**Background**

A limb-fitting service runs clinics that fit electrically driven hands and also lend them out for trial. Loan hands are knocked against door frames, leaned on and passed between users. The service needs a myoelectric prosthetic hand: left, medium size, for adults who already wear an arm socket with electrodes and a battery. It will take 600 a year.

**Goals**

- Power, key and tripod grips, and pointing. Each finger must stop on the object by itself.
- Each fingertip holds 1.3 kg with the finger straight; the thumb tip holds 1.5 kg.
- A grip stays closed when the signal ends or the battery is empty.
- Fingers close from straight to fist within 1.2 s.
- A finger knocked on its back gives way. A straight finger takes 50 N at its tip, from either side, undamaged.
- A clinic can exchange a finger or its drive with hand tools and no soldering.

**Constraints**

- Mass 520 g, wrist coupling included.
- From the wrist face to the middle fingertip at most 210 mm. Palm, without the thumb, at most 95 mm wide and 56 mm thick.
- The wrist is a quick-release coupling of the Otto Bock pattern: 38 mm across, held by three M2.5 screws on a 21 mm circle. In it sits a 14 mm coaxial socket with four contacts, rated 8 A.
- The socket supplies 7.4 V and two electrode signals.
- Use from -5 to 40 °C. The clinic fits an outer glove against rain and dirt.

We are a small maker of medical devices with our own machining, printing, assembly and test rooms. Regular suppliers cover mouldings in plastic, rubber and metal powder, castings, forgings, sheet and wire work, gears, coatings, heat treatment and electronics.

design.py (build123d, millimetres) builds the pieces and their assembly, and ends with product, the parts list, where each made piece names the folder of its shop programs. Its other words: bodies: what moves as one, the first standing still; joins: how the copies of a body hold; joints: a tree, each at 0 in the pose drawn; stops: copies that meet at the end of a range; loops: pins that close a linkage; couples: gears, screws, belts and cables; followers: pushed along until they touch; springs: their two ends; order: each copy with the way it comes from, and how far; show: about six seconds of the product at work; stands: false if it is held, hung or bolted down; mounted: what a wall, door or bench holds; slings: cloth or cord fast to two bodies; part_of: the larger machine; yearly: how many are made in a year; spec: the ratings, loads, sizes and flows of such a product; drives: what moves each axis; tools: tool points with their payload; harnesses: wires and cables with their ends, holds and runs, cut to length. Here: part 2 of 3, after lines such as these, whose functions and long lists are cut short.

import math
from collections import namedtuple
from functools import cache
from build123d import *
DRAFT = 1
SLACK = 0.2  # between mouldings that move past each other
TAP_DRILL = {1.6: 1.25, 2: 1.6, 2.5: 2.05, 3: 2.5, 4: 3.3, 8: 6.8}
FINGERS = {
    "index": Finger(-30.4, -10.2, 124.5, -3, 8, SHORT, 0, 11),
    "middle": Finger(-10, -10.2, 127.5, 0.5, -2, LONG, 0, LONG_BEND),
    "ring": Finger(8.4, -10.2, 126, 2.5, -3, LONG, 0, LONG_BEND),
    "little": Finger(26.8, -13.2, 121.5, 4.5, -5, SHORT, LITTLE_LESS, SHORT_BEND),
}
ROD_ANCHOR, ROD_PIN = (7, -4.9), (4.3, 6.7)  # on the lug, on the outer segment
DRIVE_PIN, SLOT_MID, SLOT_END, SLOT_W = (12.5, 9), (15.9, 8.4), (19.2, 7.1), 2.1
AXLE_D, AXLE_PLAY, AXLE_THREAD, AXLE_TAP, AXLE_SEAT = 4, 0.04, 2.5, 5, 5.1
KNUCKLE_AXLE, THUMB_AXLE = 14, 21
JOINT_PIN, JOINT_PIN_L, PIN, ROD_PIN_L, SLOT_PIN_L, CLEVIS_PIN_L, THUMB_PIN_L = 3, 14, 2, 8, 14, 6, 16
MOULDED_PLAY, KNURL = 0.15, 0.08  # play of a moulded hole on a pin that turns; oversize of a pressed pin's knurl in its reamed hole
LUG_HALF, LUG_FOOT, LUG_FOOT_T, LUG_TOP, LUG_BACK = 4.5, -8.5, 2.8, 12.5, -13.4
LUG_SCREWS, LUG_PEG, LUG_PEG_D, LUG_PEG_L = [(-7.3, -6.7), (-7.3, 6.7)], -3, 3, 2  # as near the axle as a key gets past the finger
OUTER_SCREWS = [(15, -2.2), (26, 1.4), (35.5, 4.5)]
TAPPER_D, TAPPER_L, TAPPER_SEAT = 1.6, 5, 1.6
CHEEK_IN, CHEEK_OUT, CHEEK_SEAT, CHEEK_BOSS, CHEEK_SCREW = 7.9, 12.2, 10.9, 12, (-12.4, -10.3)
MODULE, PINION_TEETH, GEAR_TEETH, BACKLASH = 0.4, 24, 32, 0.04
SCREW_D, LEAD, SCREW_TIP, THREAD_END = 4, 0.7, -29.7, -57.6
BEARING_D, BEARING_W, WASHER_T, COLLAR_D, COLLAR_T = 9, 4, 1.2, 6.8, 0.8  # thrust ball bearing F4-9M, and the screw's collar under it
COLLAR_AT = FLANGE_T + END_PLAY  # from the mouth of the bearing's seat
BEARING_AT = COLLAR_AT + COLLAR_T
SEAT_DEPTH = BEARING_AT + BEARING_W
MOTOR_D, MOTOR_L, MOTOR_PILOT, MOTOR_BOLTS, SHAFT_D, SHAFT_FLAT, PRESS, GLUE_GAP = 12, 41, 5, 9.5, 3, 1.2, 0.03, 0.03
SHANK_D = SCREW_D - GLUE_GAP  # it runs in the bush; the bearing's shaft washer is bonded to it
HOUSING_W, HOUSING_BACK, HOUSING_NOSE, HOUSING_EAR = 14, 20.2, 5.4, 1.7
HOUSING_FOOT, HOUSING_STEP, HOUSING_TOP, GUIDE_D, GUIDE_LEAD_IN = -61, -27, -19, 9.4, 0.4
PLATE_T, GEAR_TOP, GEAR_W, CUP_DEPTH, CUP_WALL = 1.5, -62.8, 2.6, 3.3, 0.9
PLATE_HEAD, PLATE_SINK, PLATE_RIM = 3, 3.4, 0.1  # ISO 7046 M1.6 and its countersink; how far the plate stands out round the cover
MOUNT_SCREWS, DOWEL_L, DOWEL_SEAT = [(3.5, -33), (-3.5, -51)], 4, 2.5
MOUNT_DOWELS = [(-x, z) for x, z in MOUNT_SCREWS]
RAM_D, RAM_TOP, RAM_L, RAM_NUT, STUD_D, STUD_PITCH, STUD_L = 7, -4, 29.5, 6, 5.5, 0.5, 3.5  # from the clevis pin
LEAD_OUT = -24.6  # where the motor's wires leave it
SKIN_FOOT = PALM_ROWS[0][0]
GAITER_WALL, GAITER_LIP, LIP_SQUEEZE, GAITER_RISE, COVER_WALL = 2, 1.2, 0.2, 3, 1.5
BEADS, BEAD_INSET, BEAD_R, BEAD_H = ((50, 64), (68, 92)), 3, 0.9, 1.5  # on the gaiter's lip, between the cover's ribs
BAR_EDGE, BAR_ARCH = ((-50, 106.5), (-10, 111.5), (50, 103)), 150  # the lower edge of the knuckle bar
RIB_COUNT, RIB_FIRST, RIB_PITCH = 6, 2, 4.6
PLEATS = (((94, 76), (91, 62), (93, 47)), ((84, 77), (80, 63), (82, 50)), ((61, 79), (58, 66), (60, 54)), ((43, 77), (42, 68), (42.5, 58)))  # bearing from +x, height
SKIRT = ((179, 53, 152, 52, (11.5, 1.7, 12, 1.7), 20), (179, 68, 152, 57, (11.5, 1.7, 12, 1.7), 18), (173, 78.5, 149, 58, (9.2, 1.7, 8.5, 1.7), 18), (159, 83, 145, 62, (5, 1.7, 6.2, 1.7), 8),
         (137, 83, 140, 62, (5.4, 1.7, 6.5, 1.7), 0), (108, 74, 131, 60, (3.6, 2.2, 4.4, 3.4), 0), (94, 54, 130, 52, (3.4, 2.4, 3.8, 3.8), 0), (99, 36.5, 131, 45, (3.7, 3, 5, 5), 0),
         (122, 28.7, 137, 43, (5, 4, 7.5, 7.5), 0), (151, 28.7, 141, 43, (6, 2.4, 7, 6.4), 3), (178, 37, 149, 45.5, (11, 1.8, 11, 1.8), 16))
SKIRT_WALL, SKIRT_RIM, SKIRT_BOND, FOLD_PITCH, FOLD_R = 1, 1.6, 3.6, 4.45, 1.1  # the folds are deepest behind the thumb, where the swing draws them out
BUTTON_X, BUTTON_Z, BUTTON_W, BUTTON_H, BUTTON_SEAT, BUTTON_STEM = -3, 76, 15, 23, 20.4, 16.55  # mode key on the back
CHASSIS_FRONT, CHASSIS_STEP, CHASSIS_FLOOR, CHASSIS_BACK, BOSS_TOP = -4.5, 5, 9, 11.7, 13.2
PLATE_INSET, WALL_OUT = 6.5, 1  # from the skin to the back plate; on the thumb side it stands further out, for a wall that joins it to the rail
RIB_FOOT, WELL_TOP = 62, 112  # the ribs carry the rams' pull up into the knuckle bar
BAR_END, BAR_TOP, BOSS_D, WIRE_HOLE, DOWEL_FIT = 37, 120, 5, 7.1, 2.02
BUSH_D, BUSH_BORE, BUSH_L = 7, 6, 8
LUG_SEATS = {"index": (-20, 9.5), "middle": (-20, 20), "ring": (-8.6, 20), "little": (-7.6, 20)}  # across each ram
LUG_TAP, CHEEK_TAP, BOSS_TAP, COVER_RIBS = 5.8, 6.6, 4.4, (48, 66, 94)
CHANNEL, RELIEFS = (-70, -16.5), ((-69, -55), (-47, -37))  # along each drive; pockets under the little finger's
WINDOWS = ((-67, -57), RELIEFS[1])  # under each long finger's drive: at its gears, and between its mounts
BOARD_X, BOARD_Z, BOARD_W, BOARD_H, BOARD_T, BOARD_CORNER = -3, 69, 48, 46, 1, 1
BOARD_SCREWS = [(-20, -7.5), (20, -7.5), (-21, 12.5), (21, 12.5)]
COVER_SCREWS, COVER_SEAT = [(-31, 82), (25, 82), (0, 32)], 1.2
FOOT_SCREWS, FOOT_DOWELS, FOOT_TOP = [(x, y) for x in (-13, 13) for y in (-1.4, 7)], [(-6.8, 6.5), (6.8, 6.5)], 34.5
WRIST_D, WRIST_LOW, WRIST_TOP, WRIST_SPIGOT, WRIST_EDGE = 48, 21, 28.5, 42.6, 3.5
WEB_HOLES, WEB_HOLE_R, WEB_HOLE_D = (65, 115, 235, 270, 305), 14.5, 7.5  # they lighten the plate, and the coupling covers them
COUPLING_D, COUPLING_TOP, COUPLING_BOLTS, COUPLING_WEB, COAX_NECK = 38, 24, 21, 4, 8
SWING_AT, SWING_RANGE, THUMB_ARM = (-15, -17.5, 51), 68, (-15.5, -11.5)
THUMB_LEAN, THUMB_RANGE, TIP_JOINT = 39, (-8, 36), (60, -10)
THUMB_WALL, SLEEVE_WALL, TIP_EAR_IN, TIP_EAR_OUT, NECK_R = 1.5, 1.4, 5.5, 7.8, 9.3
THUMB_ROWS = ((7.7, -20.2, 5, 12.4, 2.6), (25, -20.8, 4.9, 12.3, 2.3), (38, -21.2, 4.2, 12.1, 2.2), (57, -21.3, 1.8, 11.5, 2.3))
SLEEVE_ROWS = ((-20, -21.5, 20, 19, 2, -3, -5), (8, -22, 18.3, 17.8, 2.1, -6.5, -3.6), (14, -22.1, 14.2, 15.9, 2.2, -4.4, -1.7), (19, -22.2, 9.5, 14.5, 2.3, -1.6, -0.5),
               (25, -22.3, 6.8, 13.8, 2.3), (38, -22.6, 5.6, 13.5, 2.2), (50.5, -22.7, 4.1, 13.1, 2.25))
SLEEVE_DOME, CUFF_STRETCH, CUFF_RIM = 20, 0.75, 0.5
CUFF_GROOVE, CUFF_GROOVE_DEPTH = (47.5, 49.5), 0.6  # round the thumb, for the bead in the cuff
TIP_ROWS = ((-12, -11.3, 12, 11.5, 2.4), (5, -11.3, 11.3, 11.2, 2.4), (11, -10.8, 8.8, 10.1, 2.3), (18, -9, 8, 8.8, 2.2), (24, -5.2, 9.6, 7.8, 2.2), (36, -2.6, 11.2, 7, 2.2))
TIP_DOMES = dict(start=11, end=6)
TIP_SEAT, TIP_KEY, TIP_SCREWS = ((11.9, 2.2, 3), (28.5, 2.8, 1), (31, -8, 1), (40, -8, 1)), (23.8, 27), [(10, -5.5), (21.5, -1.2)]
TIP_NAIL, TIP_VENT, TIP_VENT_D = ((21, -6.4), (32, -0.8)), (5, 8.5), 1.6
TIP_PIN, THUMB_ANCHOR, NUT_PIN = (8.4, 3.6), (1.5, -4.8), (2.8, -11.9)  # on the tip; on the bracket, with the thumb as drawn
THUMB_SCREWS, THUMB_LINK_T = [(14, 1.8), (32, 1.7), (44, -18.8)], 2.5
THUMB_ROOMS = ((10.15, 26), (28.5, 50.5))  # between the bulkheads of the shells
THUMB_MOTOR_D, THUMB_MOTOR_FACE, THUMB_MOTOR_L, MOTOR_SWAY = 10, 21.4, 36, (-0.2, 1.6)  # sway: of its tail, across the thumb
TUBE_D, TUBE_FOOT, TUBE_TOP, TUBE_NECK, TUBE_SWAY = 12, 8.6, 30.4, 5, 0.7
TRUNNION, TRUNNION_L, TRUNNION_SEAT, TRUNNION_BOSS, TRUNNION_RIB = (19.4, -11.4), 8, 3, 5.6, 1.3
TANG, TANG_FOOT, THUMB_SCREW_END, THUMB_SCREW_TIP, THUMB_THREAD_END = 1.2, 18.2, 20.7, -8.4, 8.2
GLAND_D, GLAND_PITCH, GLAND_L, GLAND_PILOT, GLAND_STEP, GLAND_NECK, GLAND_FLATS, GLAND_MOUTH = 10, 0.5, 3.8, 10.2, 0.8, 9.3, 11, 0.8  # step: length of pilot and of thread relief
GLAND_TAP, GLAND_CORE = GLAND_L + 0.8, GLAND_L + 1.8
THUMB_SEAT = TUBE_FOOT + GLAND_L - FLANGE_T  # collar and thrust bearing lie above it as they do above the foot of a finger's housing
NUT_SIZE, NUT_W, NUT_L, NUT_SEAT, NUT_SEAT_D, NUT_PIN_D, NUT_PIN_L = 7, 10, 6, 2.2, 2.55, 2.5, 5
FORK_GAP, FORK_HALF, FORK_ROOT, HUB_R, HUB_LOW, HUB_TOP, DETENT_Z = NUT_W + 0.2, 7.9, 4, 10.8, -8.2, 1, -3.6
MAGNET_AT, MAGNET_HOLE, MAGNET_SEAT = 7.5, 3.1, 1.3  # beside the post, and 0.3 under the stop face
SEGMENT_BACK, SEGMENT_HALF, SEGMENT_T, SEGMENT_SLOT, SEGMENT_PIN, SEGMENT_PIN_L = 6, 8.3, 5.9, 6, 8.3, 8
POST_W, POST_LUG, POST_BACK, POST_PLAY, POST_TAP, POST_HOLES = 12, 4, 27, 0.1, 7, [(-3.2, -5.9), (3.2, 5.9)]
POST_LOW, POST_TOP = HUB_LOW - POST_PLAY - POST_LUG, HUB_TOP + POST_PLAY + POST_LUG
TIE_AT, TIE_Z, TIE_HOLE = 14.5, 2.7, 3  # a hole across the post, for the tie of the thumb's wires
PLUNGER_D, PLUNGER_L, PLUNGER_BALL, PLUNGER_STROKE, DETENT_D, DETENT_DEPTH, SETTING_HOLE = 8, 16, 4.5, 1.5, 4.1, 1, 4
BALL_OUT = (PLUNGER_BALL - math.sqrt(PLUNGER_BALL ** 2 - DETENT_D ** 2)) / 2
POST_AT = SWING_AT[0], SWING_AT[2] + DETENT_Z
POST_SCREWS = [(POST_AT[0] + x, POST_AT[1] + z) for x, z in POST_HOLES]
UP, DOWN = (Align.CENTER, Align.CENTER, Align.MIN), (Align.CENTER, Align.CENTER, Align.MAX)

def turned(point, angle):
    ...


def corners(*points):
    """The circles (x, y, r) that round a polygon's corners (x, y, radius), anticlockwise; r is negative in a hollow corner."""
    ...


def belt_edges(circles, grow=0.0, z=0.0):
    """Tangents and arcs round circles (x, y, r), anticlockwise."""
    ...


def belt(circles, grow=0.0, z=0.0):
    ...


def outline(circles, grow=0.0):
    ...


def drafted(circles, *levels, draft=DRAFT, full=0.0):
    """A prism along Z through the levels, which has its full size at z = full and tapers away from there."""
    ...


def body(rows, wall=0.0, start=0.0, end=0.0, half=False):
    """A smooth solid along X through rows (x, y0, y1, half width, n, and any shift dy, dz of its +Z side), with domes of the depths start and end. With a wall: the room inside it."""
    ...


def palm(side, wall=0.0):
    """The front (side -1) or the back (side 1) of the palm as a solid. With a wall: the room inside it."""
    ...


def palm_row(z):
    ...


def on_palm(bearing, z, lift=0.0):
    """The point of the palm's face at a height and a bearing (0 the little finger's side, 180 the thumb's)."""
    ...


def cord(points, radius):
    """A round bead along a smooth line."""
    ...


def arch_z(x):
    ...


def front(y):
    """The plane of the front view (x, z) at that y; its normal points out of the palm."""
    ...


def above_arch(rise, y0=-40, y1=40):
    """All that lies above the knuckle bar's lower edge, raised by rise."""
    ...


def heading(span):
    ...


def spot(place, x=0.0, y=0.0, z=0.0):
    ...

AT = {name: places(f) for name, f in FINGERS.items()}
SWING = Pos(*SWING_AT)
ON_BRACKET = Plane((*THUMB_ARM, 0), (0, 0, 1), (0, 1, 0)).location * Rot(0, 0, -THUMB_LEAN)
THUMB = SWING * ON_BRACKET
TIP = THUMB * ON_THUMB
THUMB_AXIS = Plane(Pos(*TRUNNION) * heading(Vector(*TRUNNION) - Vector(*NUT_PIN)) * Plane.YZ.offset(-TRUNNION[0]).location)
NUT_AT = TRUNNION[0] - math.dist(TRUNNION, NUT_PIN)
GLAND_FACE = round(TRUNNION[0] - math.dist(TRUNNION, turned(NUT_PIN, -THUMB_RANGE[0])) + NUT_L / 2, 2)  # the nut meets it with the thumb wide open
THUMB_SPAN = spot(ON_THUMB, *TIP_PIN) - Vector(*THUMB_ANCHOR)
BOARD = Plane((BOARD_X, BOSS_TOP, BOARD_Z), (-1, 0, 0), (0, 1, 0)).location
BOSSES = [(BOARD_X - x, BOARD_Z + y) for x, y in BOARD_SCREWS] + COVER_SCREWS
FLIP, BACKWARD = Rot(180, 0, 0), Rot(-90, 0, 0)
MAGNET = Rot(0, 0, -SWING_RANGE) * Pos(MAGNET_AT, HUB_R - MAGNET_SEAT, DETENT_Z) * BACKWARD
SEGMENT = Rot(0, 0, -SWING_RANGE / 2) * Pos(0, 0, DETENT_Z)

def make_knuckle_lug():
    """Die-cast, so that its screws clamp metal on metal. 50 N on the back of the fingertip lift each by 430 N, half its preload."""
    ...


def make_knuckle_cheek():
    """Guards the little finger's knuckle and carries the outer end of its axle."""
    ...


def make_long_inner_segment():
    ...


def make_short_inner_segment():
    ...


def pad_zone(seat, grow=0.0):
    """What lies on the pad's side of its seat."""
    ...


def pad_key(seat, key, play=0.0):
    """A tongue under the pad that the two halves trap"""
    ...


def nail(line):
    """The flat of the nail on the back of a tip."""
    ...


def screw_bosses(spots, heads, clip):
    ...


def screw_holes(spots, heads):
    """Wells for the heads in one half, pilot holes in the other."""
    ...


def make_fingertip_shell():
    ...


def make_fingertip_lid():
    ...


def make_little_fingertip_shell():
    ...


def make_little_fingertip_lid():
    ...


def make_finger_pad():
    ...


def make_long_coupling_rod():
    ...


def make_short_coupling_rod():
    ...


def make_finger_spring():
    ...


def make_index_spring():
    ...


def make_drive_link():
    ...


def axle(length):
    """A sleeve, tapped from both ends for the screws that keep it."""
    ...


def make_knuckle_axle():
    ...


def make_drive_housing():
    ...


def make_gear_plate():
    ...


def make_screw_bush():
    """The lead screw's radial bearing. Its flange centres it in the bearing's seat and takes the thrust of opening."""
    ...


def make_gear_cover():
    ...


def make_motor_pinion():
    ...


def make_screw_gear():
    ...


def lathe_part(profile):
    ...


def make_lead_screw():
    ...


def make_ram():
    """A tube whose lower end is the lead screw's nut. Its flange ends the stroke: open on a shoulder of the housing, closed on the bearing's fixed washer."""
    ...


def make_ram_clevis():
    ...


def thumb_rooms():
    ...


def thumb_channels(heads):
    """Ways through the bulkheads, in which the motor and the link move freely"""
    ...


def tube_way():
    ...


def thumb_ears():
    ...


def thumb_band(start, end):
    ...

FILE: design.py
def thumb_half(heads):
    clip = body(THUMB_ROWS, THUMB_WALL / 2, half=True)
    (x, y), (root_ear, tip_ear) = TIP_JOINT, thumb_ears()
    with BuildPart() as half:
        add(body(THUMB_ROWS, half=True))
        add(drafted(corners((x - 6.9, -30), (70, -30), (70, 10), (x - 10.4, 10), (x - 4.7, y - 2, 5)), -1, 14, draft=-DRAFT, full=-1), mode=Mode.SUBTRACT)
        add(drafted(corners((0, -30), (THUMB_ROWS[0][0] + 0.1, -30), (THUMB_ROWS[0][0] + 0.1, 10), (0, 10)), -1, FORK_HALF + 0.5, 14, draft=-DRAFT, full=FORK_HALF + 0.5), mode=Mode.SUBTRACT)
        add([*thumb_rooms(), tube_way()], mode=Mode.SUBTRACT)
        with BuildPart(mode=Mode.SUBTRACT):
            add(thumb_band(*CUFF_GROOVE))
            add(body(THUMB_ROWS, CUFF_GROOVE_DEPTH, half=True), mode=Mode.SUBTRACT)
        add(screw_bosses(THUMB_SCREWS, heads, clip))
        add(drafted(root_ear, FORK_HALF + SLACK, THUMB_AXLE / 2, full=FORK_HALF))
        with BuildPart():
            # the neck on which the tip rocks
            with BuildSketch(Pos(x, y)):
                with BuildLine():
                    crown = ThreePointArc(*(turned((NECK_R, 0), angle) for angle in (90, 108, 126)))
                    Polyline(crown @ 1, (-9, 7.3), (-9, 0), (0, 0), crown @ 0)
                make_face()
            revolve(axis=Axis((x, y, 0), (1, 0, 0)), revolution_arc=180)
            add(drafted(corners((x - 12, -30), (x - 1.8, -30), (x - 1.8, 10), (x - 12, 10)), -1, TIP_EAR_OUT, full=-1), mode=Mode.INTERSECT)
        add(drafted(tip_ear, TIP_EAR_IN, TIP_EAR_OUT, full=TIP_EAR_IN))
        add(thumb_channels(heads), mode=Mode.SUBTRACT)
        # the boss in which the drive rocks, tied to both bulkheads by a rib
        with BuildPart():
            with Locations((*TRUNNION, (TUBE_D + SLACK) / 2)):
                Cone(TRUNNION_BOSS / 2 - 0.1, TRUNNION_BOSS / 2 + 0.05, 7, align=UP)
            start, end = THUMB_ROOMS[0]
            add(drafted([(start - 1, TRUNNION[1], TRUNNION_RIB / 2), (end + 1, TRUNNION[1], TRUNNION_RIB / 2)], TUBE_D / 2 + 1, 14, draft=-0.6 * DRAFT, full=TUBE_D / 2 + 1))
            add(clip, mode=Mode.INTERSECT)
        with Locations(TRUNNION):
            Hole((NUT_PIN_D + 0.1) / 2)
        add(screw_holes(THUMB_SCREWS, heads), mode=Mode.SUBTRACT)
        Hole(AXLE_D / 2)
        with Locations(TIP_JOINT):
            Hole((AXLE_D + MOULDED_PLAY) / 2)
        if heads:
            add([drafted([(u, v, 1.3), (u, v + 5, 1.3)], TAPPER_SEAT + 1.2, 14, draft=-DRAFT) for u, v in THUMB_SCREWS[:2]], mode=Mode.SUBTRACT)
            mirror(about=Plane.XY, mode=Mode.REPLACE)
    return half.part


def thumb_link_way():
    return corners((4, -6.6), (62, -6.6), (62, 4), (47, 4), (44, 0.6), (30, -0.1), (4, -0.1))


def thumb_wire_way():
    """A notch through the ribs for the motor's wires"""
    return drafted(corners((6, -8.5), (TUBE_TOP, -8.5), (TUBE_TOP, -1.4), (6, -1.4)), -1, 7.8, full=-1)


def make_thumb_shell():
    return thumb_half(False)


def make_thumb_lid():
    return thumb_half(True)


def tip_mouth():
    """What is cut from the tip's root, where it meets the thumb's body."""
    return [(*turned((x, y), -THUMB_LEAN), r) for x, y, r in corners((-4.3, -25), (-4.3, 1, 5), (-1.6, 25), (-25, 25), (-25, -25))]


def tip_room():
    with BuildPart() as room:
        add(body(TIP_ROWS, THUMB_WALL, half=True, **TIP_DOMES))
        add(drafted(corners((-14, -14), (TIP_SCREWS[1][0], -14), (TIP_SCREWS[1][0], 1.2), (10.5, 0.8), (10.5, 14), (-14, 14)), -1, 14, full=-1), mode=Mode.INTERSECT)
    return room.part


def tip_link_room():
    return Pos(*TIP_PIN) * drafted([(0, 0, 2.65), (-2.4, 8.5, 2.5), (-9, 2.5, 2.5)], -1, THUMB_LINK_T / 2 + SLACK)


def tip_half(heads, hole=PIN):
    clip = body(TIP_ROWS, THUMB_WALL / 2, half=True, **TIP_DOMES)
    with BuildPart() as half:
        add(body(TIP_ROWS, half=True, **TIP_DOMES))
        add(pad_zone(TIP_SEAT), mode=Mode.SUBTRACT)
        add(nail(TIP_NAIL), mode=Mode.SUBTRACT)
        add(pad_key(TIP_SEAT, TIP_KEY, 0.1), mode=Mode.SUBTRACT)
        add(tip_room(), mode=Mode.SUBTRACT)
        add(drafted(tip_mouth(), -1, 14, draft=-DRAFT, full=-1), mode=Mode.SUBTRACT)
        add(screw_bosses(TIP_SCREWS, heads, clip))
        with BuildPart():
            with Locations((0, 0, TIP_EAR_OUT + SLACK)):
                Cone(3.5, 3.6, 5, align=UP)
            with Locations((*TIP_PIN, THUMB_LINK_T / 2 + SLACK)):
                Cone(2.8, 3, 11, align=UP)
            add(clip, mode=Mode.INTERSECT)
            add(pad_zone(TIP_SEAT, 0.6), mode=Mode.SUBTRACT)
        add(screw_holes(TIP_SCREWS, heads), mode=Mode.SUBTRACT)
        add(tip_link_room(), mode=Mode.SUBTRACT)
        Hole(AXLE_D / 2)
        with Locations((0, 0, THUMB_AXLE / 2)):
            Cylinder(AXLE_SEAT / 2, 3, align=UP, mode=Mode.SUBTRACT)
        with Locations(TIP_PIN):
            Hole(hole / 2)
        if heads:
            with Locations(TIP_VENT):
                Hole(TIP_VENT_D / 2)
            mirror(about=Plane.XY, mode=Mode.REPLACE)
    return half.part


def make_thumb_tip_shell():
    return tip_half(False)


def make_thumb_tip_lid():
    return tip_half(True)


def make_thumb_pad():
    with BuildPart() as pad:
        add(body(TIP_ROWS, **TIP_DOMES))
        add(pad_zone(TIP_SEAT), mode=Mode.INTERSECT)
        add(pad_key(TIP_SEAT, TIP_KEY))
    return pad.part


def thumb_link_outline():
    """It arches over the drive tube"""
    span = THUMB_SPAN.length
    return [(0, 0, 2.4), (5.2, -4.2, -4), (span - 6, -6, -5), (span, 0, 2.4), (30, 12.4, -10), (9, -1.9, 5)]


def make_thumb_link():
    with BuildPart() as link:
        extrude(outline(thumb_link_outline()), amount=THUMB_LINK_T / 2, both=True)
        with Locations((0, 0), (THUMB_SPAN.length, 0)):
            Hole(PIN / 2 + 0.025)
    return link.part


def make_thumb_drive_tube():
    r, seat, neck, bore = TUBE_D / 2, BEARING_D / 2, TUBE_NECK / 2, THUMB_MOTOR_D / 2 + 0.025
    with BuildPart() as tube:
        add(lathe_part([(seat, TUBE_FOOT), (r - 0.1, TUBE_FOOT), (r, TUBE_FOOT + 0.1), (r, TUBE_TOP), (bore + 0.2, TUBE_TOP), (bore, TUBE_TOP - 0.2), (bore, THUMB_MOTOR_FACE),
                        (neck, THUMB_MOTOR_FACE), (neck, THUMB_SEAT + SEAT_DEPTH), (seat, THUMB_SEAT + SEAT_DEPTH)]))
        with Locations(Pos(0, 0, TUBE_FOOT) * FLIP):
            Hole((GLAND_D - GLAND_PITCH) / 2, GLAND_CORE)
            Hole(GLAND_D / 2, GLAND_TAP)
            CounterSinkHole(GLAND_PILOT / 2, GLAND_PILOT / 2 + 0.15, GLAND_STEP + 0.3, 90)
        with Locations(Pos(0, 0, TRUNNION[0]) * BACKWARD):
            Hole(NUT_PIN_D / 2)
    return tube.part


def make_thumb_gland():
    """The thumb screw's radial bearing, centred by a pilot and screwed home on the tube. Its thread takes the thrust of a push on the back of the thumb."""
    bore, pilot, neck, r, end = SCREW_D / 2, (GLAND_PILOT - GLUE_GAP) / 2, GLAND_NECK / 2, GLAND_D / 2, TUBE_FOOT + GLAND_L
    relief, start = TUBE_FOOT + GLAND_STEP, TUBE_FOOT + 2 * GLAND_STEP
    with BuildPart() as gland:
        add(lathe_part([(bore, GLAND_FACE + GLAND_MOUTH), (bore + GLAND_MOUTH, GLAND_FACE), (TUBE_D / 2, GLAND_FACE), (TUBE_D / 2, TUBE_FOOT), (pilot, TUBE_FOOT), (pilot, relief), (neck, relief),
                        (neck, start), (r, start), (r, end - 0.3), (r - 0.3, end), (bore, end)]))
        with Locations((0, 0, TUBE_FOOT)):
            with GridLocations(0, GLAND_FLATS + 2, 1, 2):
                Box(TUBE_D, 2, 2, align=DOWN, mode=Mode.SUBTRACT)
    return gland.part


def make_thumb_lead_screw():
    r, collar = SHANK_D / 2, THUMB_SEAT + COLLAR_AT
    with BuildPart() as screw:
        add(lathe_part([(0, THUMB_SCREW_TIP), (r - 0.5, THUMB_SCREW_TIP), (r, THUMB_SCREW_TIP + 0.5), (r, collar), (COLLAR_D / 2, collar), (COLLAR_D / 2, collar + COLLAR_T),
                        (r, collar + COLLAR_T), (r, THUMB_SCREW_END - 0.3), (r - 0.3, THUMB_SCREW_END), (0, THUMB_SCREW_END)]))
        with Locations((0, 0, TANG_FOOT - 0.3)):
            Box(6, TANG, 5, align=UP, mode=Mode.SUBTRACT)
    return screw.part


def make_thumb_nut():
    """It rocks on two pins of the bracket. With the thumb wide open it stops squarely on the gland."""
    with BuildPart() as nut:
        Box(NUT_SIZE, NUT_W, NUT_L)
        with Locations(*both_ends(BACKWARD, NUT_W)):
            Hole(NUT_SEAT_D / 2, NUT_SEAT)
        Hole(SCREW_D / 2)
    return nut.part


def bracket_plan():
    """Two flats on the hub are the stops of the swing. The arm is waisted where it passes through the palm's skin."""
    x, y = THUMB_ARM
    apex = turned((HUB_R / math.cos(math.radians(SWING_RANGE / 2)), 0), 90 - SWING_RANGE / 2)
    return corners((*apex, HUB_R), (-7.2, HUB_R, 1), (-8, y + FORK_HALF, 3.2), (x - 17, y + FORK_HALF), (x - 17, y - FORK_HALF), (-8, y - FORK_HALF, 3), (-6, -8, 3.5), (3, -5.2, 20),
                   (*turned((MAGNET_AT + 2.8, HUB_R), -SWING_RANGE), 0.6))


def bracket_side():
    x, nose = THUMB_ARM[0], spot(ON_BRACKET, *NUT_PIN)
    return [(nose.X, nose.Z, 2.7), (x - 6, HUB_LOW + 3, 3), (16, HUB_LOW + 1, 1), (16, HUB_TOP - 1, 1), (x + 7.3, HUB_TOP + 3.2, -3.2), (x, 0, 5)]


def bracket_fork():
    x, y = THUMB_ARM
    return corners(*[(x + u, y + v * FORK_GAP / 2, 3.2) for u, v in ((-19, -1), (FORK_ROOT, -1), (FORK_ROOT, 1), (-19, 1))])


def make_thumb_bracket():
    with BuildPart() as bracket:
        extrude(outline(bracket_plan()), amount=12, both=True)
        extrude(Plane.XZ * outline(bracket_side()), amount=30, both=True, mode=Mode.INTERSECT)
        extrude(outline(bracket_fork()), amount=12, both=True, mode=Mode.SUBTRACT)
        Hole(AXLE_D / 2)
        for at, d in (((0, 0), AXLE_D), (THUMB_ANCHOR, PIN), (NUT_PIN, NUT_PIN_D)):
            with Locations(ON_BRACKET * Pos(*at)):
                Cylinder(d / 2, 2 * FORK_HALF, mode=Mode.SUBTRACT)
        # a slot for the detent segment, and a seat for the magnet
        with Locations(SEGMENT * Pos(0, SEGMENT_BACK)):
            Box(3 * HUB_R, HUB_R, SEGMENT_SLOT, align=(Align.CENTER, Align.MIN, Align.CENTER), mode=Mode.SUBTRACT)
        with Locations(SEGMENT * Pos(0, SEGMENT_PIN)):
            Hole(PIN / 2)
        with Locations(MAGNET):
            Cylinder(MAGNET_HOLE / 2, MAGNET_SEAT, align=UP, mode=Mode.SUBTRACT)
    return bracket.part


def segment_outline():
    with BuildSketch() as segment:
        Circle(HUB_R)
        with Locations((0, SEGMENT_BACK)):
            Rectangle(2 * SEGMENT_HALF, HUB_R, align=(Align.CENTER, Align.MIN), mode=Mode.INTERSECT)
    return segment.sketch


def make_detent_segment():
    """The hardened track of the detent's ball, with a seat for each position of the thumb"""
    with BuildPart() as segment:
        extrude(segment_outline(), amount=SEGMENT_T / 2, both=True)
        with Locations(*[Rot(0, 0, side * SWING_RANGE / 2) * Pos(0, HUB_R) * BACKWARD for side in (-1, 1)]):
            add(lathe_part([(0, 0), (0, -DETENT_DEPTH - 0.3 * DETENT_D), (DETENT_D / 2, -DETENT_DEPTH), (DETENT_D / 2, 0)]), mode=Mode.SUBTRACT)
        with Locations((0, SEGMENT_PIN)):
            Hole((PIN + 0.1) / 2)
    return segment.part


def post_plan():
    return [(0, 0, POST_W / 2), (POST_W / 2 - 0.5, POST_BACK - 0.5, 0.5), (0.5 - POST_W / 2, POST_BACK - 0.5, 0.5)]


def make_thumb_post():
    with BuildPart() as post:
        extrude(Pos(0, 0, POST_LOW) * outline(post_plan()), amount=POST_TOP - POST_LOW)
        with Locations((0, HUB_R, DETENT_Z)):
            Box(20, 20, HUB_TOP - HUB_LOW + 2 * POST_PLAY, align=(Align.CENTER, Align.MAX, Align.CENTER), mode=Mode.SUBTRACT)
        Hole(AXLE_D / 2)
        with Locations(Pos(0, POST_BACK, DETENT_Z) * BACKWARD):
            Hole(PLUNGER_D / 2)
        with Locations(*[Pos(x, POST_BACK, DETENT_Z + z) * BACKWARD for x, z in POST_HOLES]):
            add(tapped(3, POST_TAP), mode=Mode.SUBTRACT)
        with Locations(Plane.YZ * Pos(TIE_AT, TIE_Z)):
            Hole(TIE_HOLE / 2)
    return post.part


def make_thumb_axle():
    return axle(THUMB_AXLE)


def make_swing_axle():
    return axle(POST_TOP - POST_LOW)


def skirt_section(station, grow):
    """Across the skirt, from inside the ball over both folds to the bonded edge. grow: from the middle of its wall, outward."""
    b0, z0, b1, z1, lifts, lean = station
    skin = lambda share, turn=0, rise=0: on_palm(b0 + (b1 - b0) * share + turn, z0 + (z1 - z0) * share + rise)
    chord, normal = skin(1) - skin(0), (skin(0.4, rise=1) - skin(0.4)).cross(skin(0.4, turn=1) - skin(0.4))
    plane = Plane(skin(0), chord, chord.cross(normal))
    circle = lambda at, lift, r: (at, plane.to_local_coords(skin(at / chord.length)).Y + lift, r)
    step, slope, bends = FOLD_PITCH / 2 / math.cos(math.radians(lean)), math.tan(math.radians(lean)), []
    for k, lift in enumerate((SKIRT_RIM - SKIRT_WALL + 2 * grow, *lifts)):
        r = FOLD_R if k % 2 else -FOLD_R
        bends.append(circle(SKIRT_BOND + k * step - (lift - r - SKIRT_RIM - FOLD_R) * slope, lift - r - SKIRT_WALL / 2, r))
    circles = [circle(chord.length, lifts[-1] - SKIRT_WALL / 2, FOLD_R), *bends[::-1], circle(SKIRT_RIM - 0.3, 2 * grow - 0.7, SKIRT_RIM - 0.8)]
    return [plane * edge for edge in belt_edges(circles, grow)[:-2]]


def skirt_ring(points):
    """A smooth closed line through the points, in four lengths."""
    line, cuts = Edge.make_spline(points, periodic=True, parameters=list(range(len(points) + 1))), (0, *points[3::3], 1)
    return Wire([line.trim(start, end) for start, end in zip(cuts, cuts[1:])])


def skirt(grow):
    """The folded mound round the ball of the thumb, closed by a cone into the ball and one into the palm."""
    bands = [[skirt_ring([edge @ (k / 4) for edge in edges]) for k in range(0, 5, 4 if edges[0].geom_type == GeomType.LINE else 1)] for edges in zip(*(skirt_section(station, grow) for station in SKIRT))]
    lofts = ([Vertex(spot(THUMB)), bands[0][0]], *bands, [bands[-1][-1], Vertex(SWING_AT[0], -8, SWING_AT[2])])
    return THUMB.inverse() * Solid(Shell([face for sections in lofts for face in Shell.make_loft(sections).faces()]))


def sleeve_room(wall):
    cuff = [(x, y0 + CUFF_STRETCH, y1 - CUFF_STRETCH, half - CUFF_STRETCH, n) for x, y0, y1, half, n in SLEEVE_ROWS[-2:]]
    return body((*SLEEVE_ROWS[:-2], *cuff), wall, start=SLEEVE_DOME)


def make_thumb_gaiter():
    """A soft boot, 30 Shore A. Its skirt is bonded to the palm gaiter all round and its cuff is beaded onto the thumb. The swing draws 25 mm out of the two folds, which hold 35."""
    # The skin is moulded in two pieces, so that the cores can be drawn
    start, end = CUFF_GROOVE
    with BuildPart() as gaiter:
        add([body(SLEEVE_ROWS, start=SLEEVE_DOME), skirt(SKIRT_WALL / 2)])
        add([sleeve_room(SLEEVE_WALL), skirt(-SKIRT_WALL / 2)], mode=Mode.SUBTRACT)
        add(THUMB.inverse() * palm(-1), mode=Mode.SUBTRACT)
        # the rim of the cuff
        with BuildPart():
            x, y0, y1, half, n = SLEEVE_ROWS[-1]
            add(body(tuple((x + along, y0 - out, y1 + out, half + out, n) for along, out in ((-3.5, -0.3), (-1, CUFF_RIM), (0.3, -0.3)))))
            add(sleeve_room(SLEEVE_WALL / 2), mode=Mode.SUBTRACT)
        # the bead inside it
        with BuildPart():
            add(thumb_band(start + SLACK, end - SLACK))
            add(body(THUMB_ROWS), mode=Mode.INTERSECT)
            add(body(THUMB_ROWS, CUFF_GROOVE_DEPTH + CUFF_STRETCH), mode=Mode.SUBTRACT)
    return gaiter.part


# ---------------------------------------------------------------- palm
def frame_outline(inset, foot, shoulder, thumb_out=0):
    """The chassis seen from the front, inset from the skin, up into the knuckle bar. Its shoulders end inside the back cover."""
    right, left = ([(round(palm_row(z)[column] + shift, 1), z, 6) for z in (45, 58, 96)] for column, shift in ((2, -inset), (1, inset - thumb_out)))
    for edge, radius in ((right, shoulder), (left, shoulder - thumb_out)):
        x = min(edge.pop()[0], BAR_END - 1.2)
        edge.append((x, arch_z(x), radius))
    return corners((foot, WRIST_TOP - 6), *right, BAR_EDGE[2], (BAR_EDGE[2][0], 125), (BAR_EDGE[0][0], 125), BAR_EDGE[0], *left[::-1], (1.5 - foot, WRIST_TOP - 6))


def rail_outline():
    return frame_outline(GAITER_WALL + 0.7, 18.4, 2.1)


def back_plate_outline():
    return frame_outline(PLATE_INSET, 14.4, 3.2, WALL_OUT)


def pocket_outline(deep):
    top = [(30.2, RIB_FOOT, 3.2), (-33.6, RIB_FOOT, 3.2)] if deep else [(33.4, 106, 3.2), (11, WELL_TOP, 20), (-18, WELL_TOP, 20), (-36.2, 111, 3.2)]
    return corners((16, FOOT_TOP, 3.2), (22.7, 45, 3.2), (24.4, 51, 1), (29.4, 51, 3.2), *top, (-33.4, 58, 3.2), (-29.7, 45, 3.2), (-21, FOOT_TOP, 3.2))


def channel_outline(at, ends=CHANNEL, inset=0.0):
    """The groove in which a drive lies, seen from the front. The little finger's runs out at the plate's edge."""
    left, right = inset - HOUSING_W / 2 - 0.2, HOUSING_W / 2 - inset + (1 if at is LITTLE else 0.2)
    return corners(*[(spot(at.drive, x, 0, z).X, spot(at.drive, x, 0, z).Z, 3.2) for x, z in ((left, ends[0]), (right, ends[0]), (right, ends[1]), (left, ends[1]))])


def post_seat_outline():
    x, half = SWING_AT[0], POST_W / 2 + 0.05
    return corners((x - half, FOOT_TOP + 0.3, 3.2), (x + half, FOOT_TOP + 0.3, 3.2), (x + half, 60, 3.2), (x - half, 60, 3.2))


def bar_plan():
    return corners((BAR_END, CHASSIS_FRONT - 3), (BAR_END, 13.4, 1), (24, 17.6, 30), (-4, 18.2, 100), (-42.4, 16.8, 9), (-43.6, CHASSIS_FRONT - 3))


def wire_windows():
    """Openings in the back plate for the wires"""
    leads = [spot(at.drive, 0, 0, LEAD_OUT - 1) for at in AT.values()]
    return [corners(*[(x + u * w / 2, z + v * h / 2, 3.2) for u, v in ((-1, -1), (1, -1), (1, 1), (-1, 1))]) for x, z, w, h in [*((p.X, p.Z, 8, 7.5) for p in leads), (4, 42, 17, 11)]]


def boss_outlines():
    """Bosses for the board and the cover; neighbours share one"""
    pairs = [(BOSSES[3], BOSSES[4]), (BOSSES[2], BOSSES[5])]
    return [belt([(x, z, BOSS_D / 2) for x, z in pair]) for pair in pairs] + [Wire.make_circle(BOSS_D / 2, Plane(at)) for at in BOSSES if at not in sum(pairs, ())]

def make_chassis():
    with BuildPart() as chassis:
        # rails for the gaiter, back plate and knuckle bar
        extrude(front(CHASSIS_FRONT) * outline(rail_outline()), amount=CHASSIS_FRONT + GAITER_LIP)
        extrude(front(CHASSIS_BACK) * outline(back_plate_outline()), amount=CHASSIS_BACK + GAITER_LIP)
        add(above_arch(0, CHASSIS_BACK, 20))
        extrude(Pos(0, 0, WRIST_TOP) * outline(bar_plan()), amount=BAR_TOP - WRIST_TOP, mode=Mode.INTERSECT)
        for boss in boss_outlines():
            extrude(front(BOSS_TOP) * Face(boss), amount=BOSS_TOP - CHASSIS_BACK)
        for circles, floor in chassis_pockets():
            extrude(front(floor) * outline(circles), amount=25, mode=Mode.SUBTRACT)
        for name, at in AT.items():
            start, end = LUG_SEATS[name]
            with Locations(at.drive * Pos(start, 0, LUG_FOOT)):
                Box(end - start, 80, 12, align=(Align.MIN, Align.CENTER, Align.MIN), mode=Mode.SUBTRACT)
        with Locations(*[at.knuckle * Plane.YZ.offset(LUG_FOOT).location for at in AT.values()]):
            with Locations(*LUG_SCREWS):
                add(tapped(2, LUG_TAP), mode=Mode.SUBTRACT)
            with Locations((LUG_PEG, 0)):
                Hole(LUG_PEG_D / 2, LUG_PEG_L + 0.3)
        with Locations(LITTLE.knuckle * Pos(*CHEEK_SCREW, CHEEK_OUT)):
            add(tapped(2, CHEEK_TAP), mode=Mode.SUBTRACT)
        with Locations(*[place for at in AT.values() for place in behind(at, MOUNT_SCREWS)]):
            CounterSinkHole(1.1, 2.24, 8, 90)
        with Locations(*[place for at in AT.values() for place in behind(at, MOUNT_DOWELS)]):
            Hole(DOWEL_FIT / 2, 8)
        with Locations(*[Pos(x, CHASSIS_BACK, z) * BACKWARD for x, z in POST_SCREWS]):
            CounterSinkHole(1.6, 3.36, 4, 90)
        with Locations(Pos(POST_AT[0], CHASSIS_BACK, POST_AT[1]) * BACKWARD):
            Hole(SETTING_HOLE / 2, 4)  # a screwdriver sets the detent through it
        with Locations(*[Pos(x, BOSS_TOP, z) * BACKWARD for x, z in BOSSES]):
            add(tapped(2, BOSS_TAP), mode=Mode.SUBTRACT)
        with BuildSketch(Plane.XY.offset(WRIST_TOP)):
            Circle(WIRE_HOLE / 2)
            with Locations(*FOOT_SCREWS):
                Circle(1.5)
            with Locations(*FOOT_DOWELS):
                Circle(DOWEL_FIT / 2)
        extrude(amount=FOOT_TOP - WRIST_TOP, mode=Mode.SUBTRACT)
    return chassis.part


def chassis_pockets():
    """Outline and floor of each pocket in the front of the chassis."""
    return [(pocket_outline(False), CHASSIS_STEP), (pocket_outline(True), CHASSIS_FLOOR), (post_seat_outline(), SWING_AT[1] + POST_BACK),
            *((channel_outline(AT[name]), f.y + HOUSING_BACK) for name, f in FINGERS.items()), *((channel_outline(LITTLE, ends, 0.1), CHASSIS_FLOOR + 0.5) for ends in RELIEFS),
            *((window, CHASSIS_BACK + 0.5) for window in wire_windows() + [channel_outline(at, ends, 0.3) for at in LONGS for ends in WINDOWS])]


def pleat(line, turn=0.0, level=0.0, side=1):
    """A groove that runs out at both ends. Those of the inside lie between those of the outside, so that the wall folds."""
    top, middle, foot = line
    spots = ((*top, 1.8), (top[0] - 0.5, top[1] - 4, 0.7), (*middle, 0.5), (foot[0] - 0.5, foot[1] + 4, 0.7), (*foot, 1.8))
    return cord([on_palm(bearing + turn, z, level + side * lift) for bearing, z, lift in spots], 1.3 * side)


def palm_skin():
    """The palm's face: ribs across its upper part, and pleats beside the thumb."""
    bearings = [13, *range(18, 167, 7), 170]
    ribs = [cord([on_palm(b, arch_z(on_palm(b, 95).X) - RIB_FIRST - k * RIB_PITCH, 1.6 if b in (13, 170) else 0.4) for b in bearings], 1.1) for k in range(RIB_COUNT)]
    with BuildPart() as skin:
        add(palm(-1))
        add(ribs + [pleat(line) for line in PLEATS], mode=Mode.SUBTRACT)
    return skin.part


def make_palm_gaiter():
    with BuildPart() as gaiter:
        add(palm_skin())
        add([above_arch(GAITER_RISE), gaiter_room(), Solid.extrude(front(-8) * outline(thumb_window()), (0, -30, 0))], mode=Mode.SUBTRACT)
        # beads that lock behind the rim of the back cover
        for column, side in ((1, 1), (2, -1)):
            add([front(0) * drafted([(palm_row(z)[column] + side * BEAD_INSET, z, BEAD_R) for z in ends], -BEAD_H, 0, draft=5 * DRAFT) for ends in BEADS])
    return gaiter.part


def thumb_window():
    """Clears post and bracket over the whole swing, under the thumb gaiter's skirt"""
    return corners((-9, 36.5, 5), (-6.3, 46, 12), (-6.8, 56, 12), (-15, 67, 8), (-37, 67, 8), (-32, 37.5, 6))


def gaiter_room():
    """The inside of the palm gaiter, short of its roof and of the lip that the back cover traps."""
    with BuildPart() as room:
        add(palm(-1, GAITER_WALL))
        split(bisect_by=front(-GAITER_LIP - LIP_SQUEEZE))
        add(above_arch(GAITER_RISE - 1.6), mode=Mode.SUBTRACT)
        extrude(front(1) * outline(frame_outline(5.2, 15.9, 3.2)), amount=3)
        with Locations((0, 0, SKIN_FOOT)):
            Box(WRIST_SPIGOT + 0.4, 4, 2 * (WRIST_TOP - SKIN_FOOT) + 0.4)
        add(above_arch(-0.2, CHASSIS_FRONT - 0.3, 1))
        add([pleat(line, 5.5, -GAITER_WALL, -1) for line in PLEATS[:3]])
        for at in AT.values():
            with BuildSketch(Plane(at.drive * Pos(0, 6, -20))):
                SlotCenterToCenter(12, RAM_D + 4, rotation=90)
            extrude(amount=12)
    return room.part


def make_back_cover():
    with BuildPart() as cover:
        add(palm(1))
        with BuildPart(mode=Mode.SUBTRACT):
            add(palm(1, COVER_WALL))
            with Locations(*[Pos(x, BOSS_TOP, z) * BACKWARD for x, z in COVER_SCREWS]):
                Cone(3.2, 3.45, 14, align=UP, mode=Mode.SUBTRACT)
            # ribs that press the gaiter's lip onto the chassis
            for z in COVER_RIBS:
                for edge, side in ((palm_row(z)[1], 1), (palm_row(z)[2], -1)):
                    rib = corners((edge - 3 * side, z - 0.5), (edge + 5 * side, z - 0.5), (edge + 5 * side, z + 0.5), (edge - 3 * side, z + 0.5))
                    add(front(0) * drafted(rib, -22, 0, draft=-0.6 * DRAFT), mode=Mode.SUBTRACT)
            extrude(key_outline(BUTTON_SEAT - 1.3, 1.2), amount=-4, mode=Mode.SUBTRACT)
        add(above_arch(-0.2), mode=Mode.SUBTRACT)
        extrude(key_outline(BUTTON_SEAT, 0.1), amount=-4, mode=Mode.SUBTRACT)
        with Locations(Pos(BUTTON_X, BUTTON_SEAT, BUTTON_Z) * BACKWARD):
            Hole(4, 2)
        with Locations(*[Pos(x, BOSS_TOP + COVER_SEAT, z) * BACKWARD for x, z in COVER_SCREWS]):
            Hole(1.1, COVER_SEAT)
            Cone(2.15, 2.4, 14, align=UP, mode=Mode.SUBTRACT)
    return cover.part


def key_outline(y, grow=0.0):
    return front(y) * Pos(BUTTON_X, BUTTON_Z) * Face(Wire.make_ellipse(BUTTON_W / 2 + grow, BUTTON_H / 2 + grow))


def make_mode_key():
    """A rubber membrane on the back of the hand; its stem presses the switch on the board that changes the grip."""
    with BuildPart() as key:
        extrude(key_outline(BUTTON_SEAT), amount=-1)
        with Locations(Pos(BUTTON_X, BUTTON_SEAT, BUTTON_Z) * BACKWARD):
            Cone(4.6, 3, 1.6, align=UP)
            Cone(1.3, 1.5, BUTTON_SEAT - BUTTON_STEM, align=DOWN)
    return key.part


def make_control_board():
    with BuildPart() as board:
        with BuildSketch():
            RectangleRounded(BOARD_W, BOARD_H, BOARD_CORNER)
            with Locations(*BOARD_SCREWS):
                Circle(1.1, mode=Mode.SUBTRACT)
        extrude(amount=BOARD_T)
    return board.part


def make_wrist_plate():
    with BuildPart() as plate:
        with Locations((0, 0, WRIST_LOW)):
            Cylinder(WRIST_D / 2, SKIN_FOOT - WRIST_LOW, align=UP)
            fillet(plate.edges().sort_by(Axis.Z)[0], WRIST_EDGE)
            Cylinder(WRIST_SPIGOT / 2, WRIST_TOP - WRIST_LOW, align=UP)
            Cylinder(COUPLING_D / 2 + 0.05, COUPLING_TOP - WRIST_LOW, align=UP, mode=Mode.SUBTRACT)
        chamfer(plate.edges().sort_by(Axis.Z)[-1], 0.4)
        with Locations((0, 0, WRIST_TOP)):
            Hole(COAX_NECK / 2)
            with PolarLocations(COUPLING_BOLTS / 2, 3, 90):
                Hole(1.25)
            with Locations(*FOOT_DOWELS):
                Hole(PIN / 2)
            with Locations(*[turned((WEB_HOLE_R, 0), bearing) for bearing in WEB_HOLES]):
                Hole(WEB_HOLE_D / 2)
        with Locations(*[Pos(x, y, COUPLING_TOP) * FLIP for x, y in FOOT_SCREWS]):
            CounterSinkHole(1.6, 3.36, 6, 90)
    return plate.part


def tapped(d, depth):
    """A blind tapped hole down from z = 0, with the drilled hole under it."""
    core, deep = TAP_DRILL[d] / 2, depth + drilled_past(d)
    return lathe_part([(0, 0), (0, -deep - 0.6 * core), (core, -deep), (core, -depth), (d / 2, -depth), (d / 2, 0)])


def drilled_past(d):
    return round(2.5 * (d - TAP_DRILL[d]), 1)


# ---------------------------------------------------------------- bought parts
def headed_screw(d, length, head, key=0.0, sunk=0.0):
    """head: its outline (r, z) up from the shank; key: the hexagon socket, or a cross recess if there is none."""
    top, lead_in = head[-1][1], 0.12 * d
    with BuildPart() as screw:
        add(lathe_part([(0, -length), (d / 2 - lead_in, -length), (d / 2, lead_in - length), (d / 2, -sunk), *head, (0, top)]))
        with BuildSketch(Plane.XY.offset(top)):
            if key:
                RegularPolygon(key / 2, 6, major_radius=False)
            else:
                Rectangle(d, 0.25 * d)
                Rectangle(0.25 * d, d)
        extrude(amount=-0.4 * d, mode=Mode.SUBTRACT)
    return screw.part


def button_screw(length):
    return headed_screw(2.5, length, [(2.35, 0), (2.35, 0.3), (1.9, 0.9), (1.05, 1.4)], 1.5)


def cap_screw(d, length, head, key):
    return headed_screw(d, length, [(head / 2, 0), (head / 2, d - 0.2), (head / 2 - 0.2, d)], key)


def pan_screw(d, length):
    return headed_screw(d, length, [(d, 0), (d, 0.35 * d), (0.6 * d, 0.8 * d)])


def sunk_screw(d, length, head, key):
    return headed_screw(d, length, [(head / 2, 0)], key, (head - d) / 2)


def cross_sunk_screw(d, length, head, sink):
    """ISO 7046: the cone ends in a short rim, so the countersink is wider than the head."""
    return headed_screw(d, length, [(head / 2, (head - sink) / 2), (head / 2, 0)], sunk=(sink - d) / 2)


def knurled_pin(d, length, knurl, centred=False):
    with BuildPart() as pin:
        with Locations((0, 0, length / 2 if centred else length - knurl / 2 - 0.3)):
            Cylinder((d + KNURL) / 2, knurl)
        Cylinder(d / 2, length, align=UP)
        ends = pin.edges().filter_by(GeomType.CIRCLE).sort_by(Axis.Z)
        chamfer([ends[0], ends[-1]], 0.2)
    return pin.part


def make_segment_pin():
    with BuildPart() as pin:
        Cylinder(PIN / 2, SEGMENT_PIN_L, align=UP)
        chamfer(pin.edges().filter_by(GeomType.CIRCLE), 0.2)
    return pin.part


def make_shell_screw():
    return headed_screw(TAPPER_D, TAPPER_L, [(1.5, 0), (1.5, 0.7), (1.05, 1.3)])


def make_cable_bush():
    return lathe_part([(BUSH_BORE / 2, 0), (BUSH_D / 2 - 0.2, 0), (BUSH_D / 2, 0.3), (BUSH_D / 2, BUSH_L - 0.3), (BUSH_D / 2 - 0.2, BUSH_L), (BUSH_BORE / 2, BUSH_L)])


def make_bearing_shaft_washer():
    bore, r = SCREW_D / 2, BEARING_D / 2 - 0.1
    return lathe_part([(bore + 0.15, 0), (r, 0), (r, WASHER_T), (bore, WASHER_T), (bore, 0.15)])


def make_bearing_housing_washer():
    bore, r, face = SCREW_D / 2 + 0.1, BEARING_D / 2, BEARING_W - WASHER_T
    return lathe_part([(bore + 0.3, WASHER_T), (r - 0.4, WASHER_T), (r - 0.4, face), (r, face), (r, BEARING_W - 0.15), (r - 0.15, BEARING_W), (bore, BEARING_W), (bore, face), (bore + 0.3, face)])


def make_finger_motor():
    with BuildPart() as motor:
        with Locations((0, 0, HOUSING_FOOT)):
            Cylinder(MOTOR_D / 2, MOTOR_L, align=UP)
            chamfer(motor.edges().sort_by(Axis.Z)[-1], 0.4)
            Cylinder(MOTOR_PILOT / 2 - 0.01, PLATE_T - 0.2, align=DOWN)
            Cylinder(SHAFT_D / 2 + 0.02, 12, mode=Mode.SUBTRACT)
            with GridLocations(MOTOR_BOLTS, 0, 2, 1):
                Cylinder(0.8, 3.2, align=UP, mode=Mode.SUBTRACT)
    return motor.part


def make_finger_motor_shaft():
    with BuildPart() as shaft:
        with Locations((0, 0, GEAR_TOP - GEAR_W)):
            Cylinder(SHAFT_D / 2, HOUSING_FOOT + 5.95 - GEAR_TOP + GEAR_W, align=UP)
        chamfer(shaft.edges().sort_by(Axis.Z)[0], 0.2)
        with Locations((SHAFT_FLAT + 1, 0, GEAR_TOP)):
            Box(2, 4, 4, align=DOWN, mode=Mode.SUBTRACT)
    return shaft.part


def make_thumb_motor():
    with BuildPart() as motor:
        with Locations((0, 0, THUMB_MOTOR_FACE)):
            Cylinder(THUMB_MOTOR_D / 2, THUMB_MOTOR_L, align=UP)
            chamfer(motor.edges().filter_by(GeomType.CIRCLE), 0.3)
            Cylinder(SHAFT_D / 2 + 0.02, 6, align=UP, mode=Mode.SUBTRACT)
    return motor.part


def make_thumb_motor_shaft():
    with BuildPart() as shaft:
        with Locations((0, 0, TANG_FOOT)):
            Cylinder(SHAFT_D / 2, THUMB_MOTOR_FACE + 5.95 - TANG_FOOT, align=UP)
            with GridLocations(0, TANG - 0.04 + 2, 1, 2):
                Box(4, 2, THUMB_SCREW_END + 0.2 - TANG_FOOT, align=UP, mode=Mode.SUBTRACT)
    return shaft.part


def make_plunger_body():
    with BuildPart() as sleeve:
        Cylinder(PLUNGER_D / 2, PLUNGER_L, align=DOWN)
        chamfer(sleeve.edges().filter_by(GeomType.CIRCLE), 0.6)
        Hole(PLUNGER_BALL / 2 + 0.05, 0.6 * PLUNGER_L)
        with Locations((0, 0, -PLUNGER_L)):
            Box(2 * PLUNGER_D, 1.2, 1.5, align=UP, mode=Mode.SUBTRACT)
    return sleeve.part


def make_plunger_ball():
    with BuildPart() as ball:
        Sphere(PLUNGER_BALL / 2)
    return ball.part


def make_magnet():
    return lathe_part([(0, 0), (1.35, 0), (1.5, 0.2), (1.5, 0.8), (1.35, 1), (0, 1)])


def make_thumb_switch():
    # TO-92S, bonded by its chamfered face: the element then lies 0.9 beside the magnet's axis, where the field crosses it
    with BuildPart() as switch:
        Box(4, 3, 1.6, align=UP)
        chamfer(switch.edges().filter_by(Axis.Y).group_by(Axis.Z)[0], 0.5)
    return switch.part


def make_wrist_coupling():
    web = COUPLING_TOP - COUPLING_WEB
    with BuildPart() as coupling:
        add(lathe_part([(13.5, 0), (15.5, 0), (16.5, 1), (16.5, 10), (15.8, 10.5), (15.8, 12), (18, 13), (18, 16), (COUPLING_D / 2, 16.5), (COUPLING_D / 2, COUPLING_TOP - 0.5),
                        (COUPLING_D / 2 - 0.5, COUPLING_TOP), (7.3, COUPLING_TOP), (7.3, web), (13.5, web)]))
        with Locations((0, 0, 5.5)):
            with PolarLocations(15.8, 16, 10):
                Sphere(2)
        with PolarLocations(COUPLING_BOLTS / 2, 3, 90):
            Hole(1.4)
    return coupling.part


def make_coaxial_socket():
    return lathe_part([(3.5, 4), (6.5, 4), (7, 4.5), (7, COUPLING_TOP), (COAX_NECK / 2, COUPLING_TOP), (COAX_NECK / 2, COUPLING_TOP + 4), (0, COUPLING_TOP + 4), (0, 21), (2, 21), (2, 15), (2.8, 15), (2.8, 9), (3.5, 9)])


# ---------------------------------------------------------------- assembly
HANDS = list(AT.values())
SHORTS, LONGS = HANDS[::3], HANDS[1:3]
LITTLE = AT["little"]
THUMB_DRIVE_AT = THUMB * THUMB_AXIS.location
POST_MID = SWING * Pos(0, 0, DETENT_Z)
SWITCH = POST_MID * Plane((POST_W / 2, HUB_R + 1.7, 0), (0, 0, 1), (1, 0, 0)).location


def both_ends(place, length):
    return [place * turn * Pos(0, 0, length / 2) for turn in (FLIP, Rot())]


def shell_screws(place, spots):
    return [place * Pos(x, y, -TAPPER_SEAT) * FLIP for x, y in spots]


def from_below(at, spots, z):
    return [at.drive * Pos(x, y, z) * FLIP for x, y in spots]


def behind(at, spots):
    return [Pos(spot(at.drive, x, 0, z).X, CHASSIS_BACK, spot(at.drive, x, 0, z).Z) * BACKWARD for x, z in spots]


if __name__ == "__main__":
    lug, short_inner, long_inner, short_rod, long_rod = make_knuckle_lug(), make_short_inner_segment(), make_long_inner_segment(), make_short_coupling_rod(), make_long_coupling_rod()
    tip_shell, tip_lid, finger_pad, finger_spring, link = make_fingertip_shell(), make_fingertip_lid(), make_finger_pad(), make_finger_spring(), make_drive_link()
    knuckle_axle, thumb_axle, housing, gear_plate, gear_cover = make_knuckle_axle(), make_thumb_axle(), make_drive_housing(), make_gear_plate(), make_gear_cover()
    pinion, gear, lead_screw, ram, clevis = make_motor_pinion(), make_screw_gear(), make_lead_screw(), make_ram(), make_ram_clevis()
    motor, motor_shaft, shaft_washer, housing_washer, screw_bush = make_finger_motor(), make_finger_motor_shaft(), make_bearing_shaft_washer(), make_bearing_housing_washer(), make_screw_bush()
    joint_pin, rod_pin, short_pin = knurled_pin(JOINT_PIN, JOINT_PIN_L, 2.1), knurled_pin(PIN, ROD_PIN_L, 1.7), knurled_pin(PIN, CLEVIS_PIN_L, 1.1)
    slot_pin, thumb_pin, nut_pin = knurled_pin(PIN, SLOT_PIN_L, 2.6, True), knurled_pin(PIN, THUMB_PIN_L, 3), knurled_pin(NUT_PIN_D, NUT_PIN_L, 2.3)
    trunnion_pin = knurled_pin(NUT_PIN_D, TRUNNION_L, 2.4)
    axle_screw, shell_screw, lug_screw, coupling_screw = button_screw(4), make_shell_screw(), cap_screw(2, 8, 3.8, 1.5), cap_screw(2.5, 8, 4.5, 2)
    motor_screw, plate_screw = (cross_sunk_screw(1.6, length, PLATE_HEAD, PLATE_SINK) for length in (4, 5))
    drive_screw, long_drive_screw, post_screw = sunk_screw(2, 5, 4.48, 1.3), sunk_screw(2, 8, 4.48, 1.3), sunk_screw(3, 8, 6.72, 2)
    cup_screw, pan_m2, foot_screw, drive_dowel = pan_screw(1.6, 8), pan_screw(2, 4), sunk_screw(3, 10, 6.72, 2), knurled_pin(PIN, DOWEL_L, 1.8)
    seats = [at.drive * Pos(0, 0, HOUSING_FOOT) for at in HANDS] + [THUMB_DRIVE_AT * Pos(0, 0, THUMB_SEAT)]
    pads = [AT[name].outer * Pos(-f.short, 0) for name, f in FINGERS.items()]
    axle_ends = [end for at in HANDS for end in both_ends(at.knuckle, KNUCKLE_AXLE)][:-1] + both_ends(THUMB, THUMB_AXLE) + both_ends(TIP, THUMB_AXLE) + both_ends(POST_MID, POST_TOP - POST_LOW)
    shell_places = [p for pad in pads for p in shell_screws(pad, OUTER_SCREWS)] + shell_screws(THUMB, THUMB_SCREWS) + shell_screws(TIP, TIP_SCREWS)
    assembly = Compound(children=[
        Location() * make_chassis(),  # Chassis-1
        Location() * make_wrist_plate(),  # Wrist plate-1
        Location() * make_wrist_coupling(),  # Wrist coupling-1
        Location() * make_coaxial_socket(),  # Coaxial socket-1
        Pos(0, 0, WRIST_TOP) * make_cable_bush(),  # Cable bush-1
        Location() * make_palm_gaiter(),  # Palm gaiter-1
        Location() * make_back_cover(),  # Back cover-1
        Location() * make_mode_key(),  # Mode key-1
        BOARD * make_control_board(),  # Control board-1
        *[at.knuckle * lug for at in HANDS],  # Knuckle lug
        LITTLE.knuckle * make_knuckle_cheek(),  # Knuckle cheek-1
        *[at.knuckle * knuckle_axle for at in HANDS],  # Knuckle axle
        *[at.inner * short_inner for at in SHORTS],  # Short inner segment
        *[at.inner * long_inner for at in LONGS],  # Long inner segment
        *[at.rod * short_rod for at in SHORTS],  # Short coupling rod
        *[at.rod * long_rod for at in LONGS],  # Long coupling rod
        *[at.outer * tip_shell for at in HANDS[:3]],  # Fingertip shell
        *[at.outer * tip_lid for at in HANDS[:3]],  # Fingertip lid
        LITTLE.outer * make_little_fingertip_shell(),  # Little fingertip shell-1
        LITTLE.outer * make_little_fingertip_lid(),  # Little fingertip lid-1
        *[place * finger_pad for place in pads],  # Finger pad
        AT["index"].joint * make_index_spring(),  # Index spring-1
        *[at.joint * finger_spring for at in HANDS[1:]],  # Finger spring
        *[at.link * link for at in HANDS],  # Drive link
        *[at.drive * housing for at in HANDS],  # Drive housing
        *[at.drive * gear_plate for at in HANDS],  # Gear plate
        *[at.drive * gear_cover for at in HANDS],  # Gear cover
        *[at.motor * motor for at in HANDS],  # Finger motor
        *[at.motor * Rot(0, 0, 180 / PINION_TEETH) * motor_shaft for at in HANDS],  # Finger motor shaft
        *[at.motor * Rot(0, 0, 180 / PINION_TEETH) * pinion for at in HANDS],  # Motor pinion
        *[at.drive * gear for at in HANDS],  # Screw gear
        *[at.drive * lead_screw for at in HANDS],  # Lead screw
        *[at.ram * ram for at in HANDS],  # Ram
        *[at.ram * clevis for at in HANDS],  # Ram clevis
        *[place * screw_bush for place in seats[:-1]],  # Screw bush
        *[place * Pos(0, 0, BEARING_AT) * shaft_washer for place in seats],  # Bearing shaft washer
        *[place * Pos(0, 0, BEARING_AT) * housing_washer for place in seats],  # Bearing housing washer
        SWING * make_thumb_post(),  # Thumb post-1
        POST_MID * make_swing_axle(),  # Swing axle-1
        SWING * make_thumb_bracket(),  # Thumb bracket-1
        SWING * SEGMENT * make_detent_segment(),  # Detent segment-1
        SWING * SEGMENT * Pos(0, SEGMENT_PIN, -SEGMENT_PIN_L / 2) * make_segment_pin(),  # Segment pin-1
        POST_MID * Pos(0, HUB_R + 0.1) * Rot(90, 0, 0) * make_plunger_body(),  # Plunger body-1
        POST_MID * Pos(0, HUB_R + PLUNGER_BALL / 2 - BALL_OUT) * make_plunger_ball(),  # Plunger ball-1
        SWING * MAGNET * make_magnet(),  # Magnet-1
        SWITCH * make_thumb_switch(),  # Thumb switch-1
        THUMB * make_thumb_shell(),  # Thumb shell-1
        THUMB * make_thumb_lid(),  # Thumb lid-1
        THUMB * make_thumb_gaiter(),  # Thumb gaiter-1
        TIP * make_thumb_tip_shell(),  # Thumb tip shell-1
        TIP * make_thumb_tip_lid(),  # Thumb tip lid-1
        TIP * make_thumb_pad(),  # Thumb pad-1
        *[place * thumb_axle for place in (THUMB, TIP)],  # Thumb axle
        THUMB * Pos(*THUMB_ANCHOR) * heading(THUMB_SPAN) * make_thumb_link(),  # Thumb link-1
        THUMB_DRIVE_AT * make_thumb_drive_tube(),  # Thumb drive tube-1
        THUMB_DRIVE_AT * make_thumb_gland(),  # Thumb gland-1
        THUMB_DRIVE_AT * make_thumb_motor(),  # Thumb motor-1
        THUMB_DRIVE_AT * make_thumb_motor_shaft(),  # Thumb motor shaft-1
        THUMB_DRIVE_AT * make_thumb_lead_screw(),  # Thumb lead screw-1
        THUMB_DRIVE_AT * Pos(0, 0, NUT_AT) * make_thumb_nut(),  # Thumb nut-1
        *[at.joint * Pos(0, 0, -JOINT_PIN_L / 2) * joint_pin for at in HANDS],  # Joint pin
        *[place * Pos(0, 0, -ROD_PIN_L / 2) * rod_pin for at in HANDS for place in (at.rod, at.outer * Pos(*ROD_PIN))],  # Rod pin
        *[at.inner * Pos(*DRIVE_PIN, -SLOT_PIN_L / 2) * slot_pin for at in HANDS],  # Drive pin
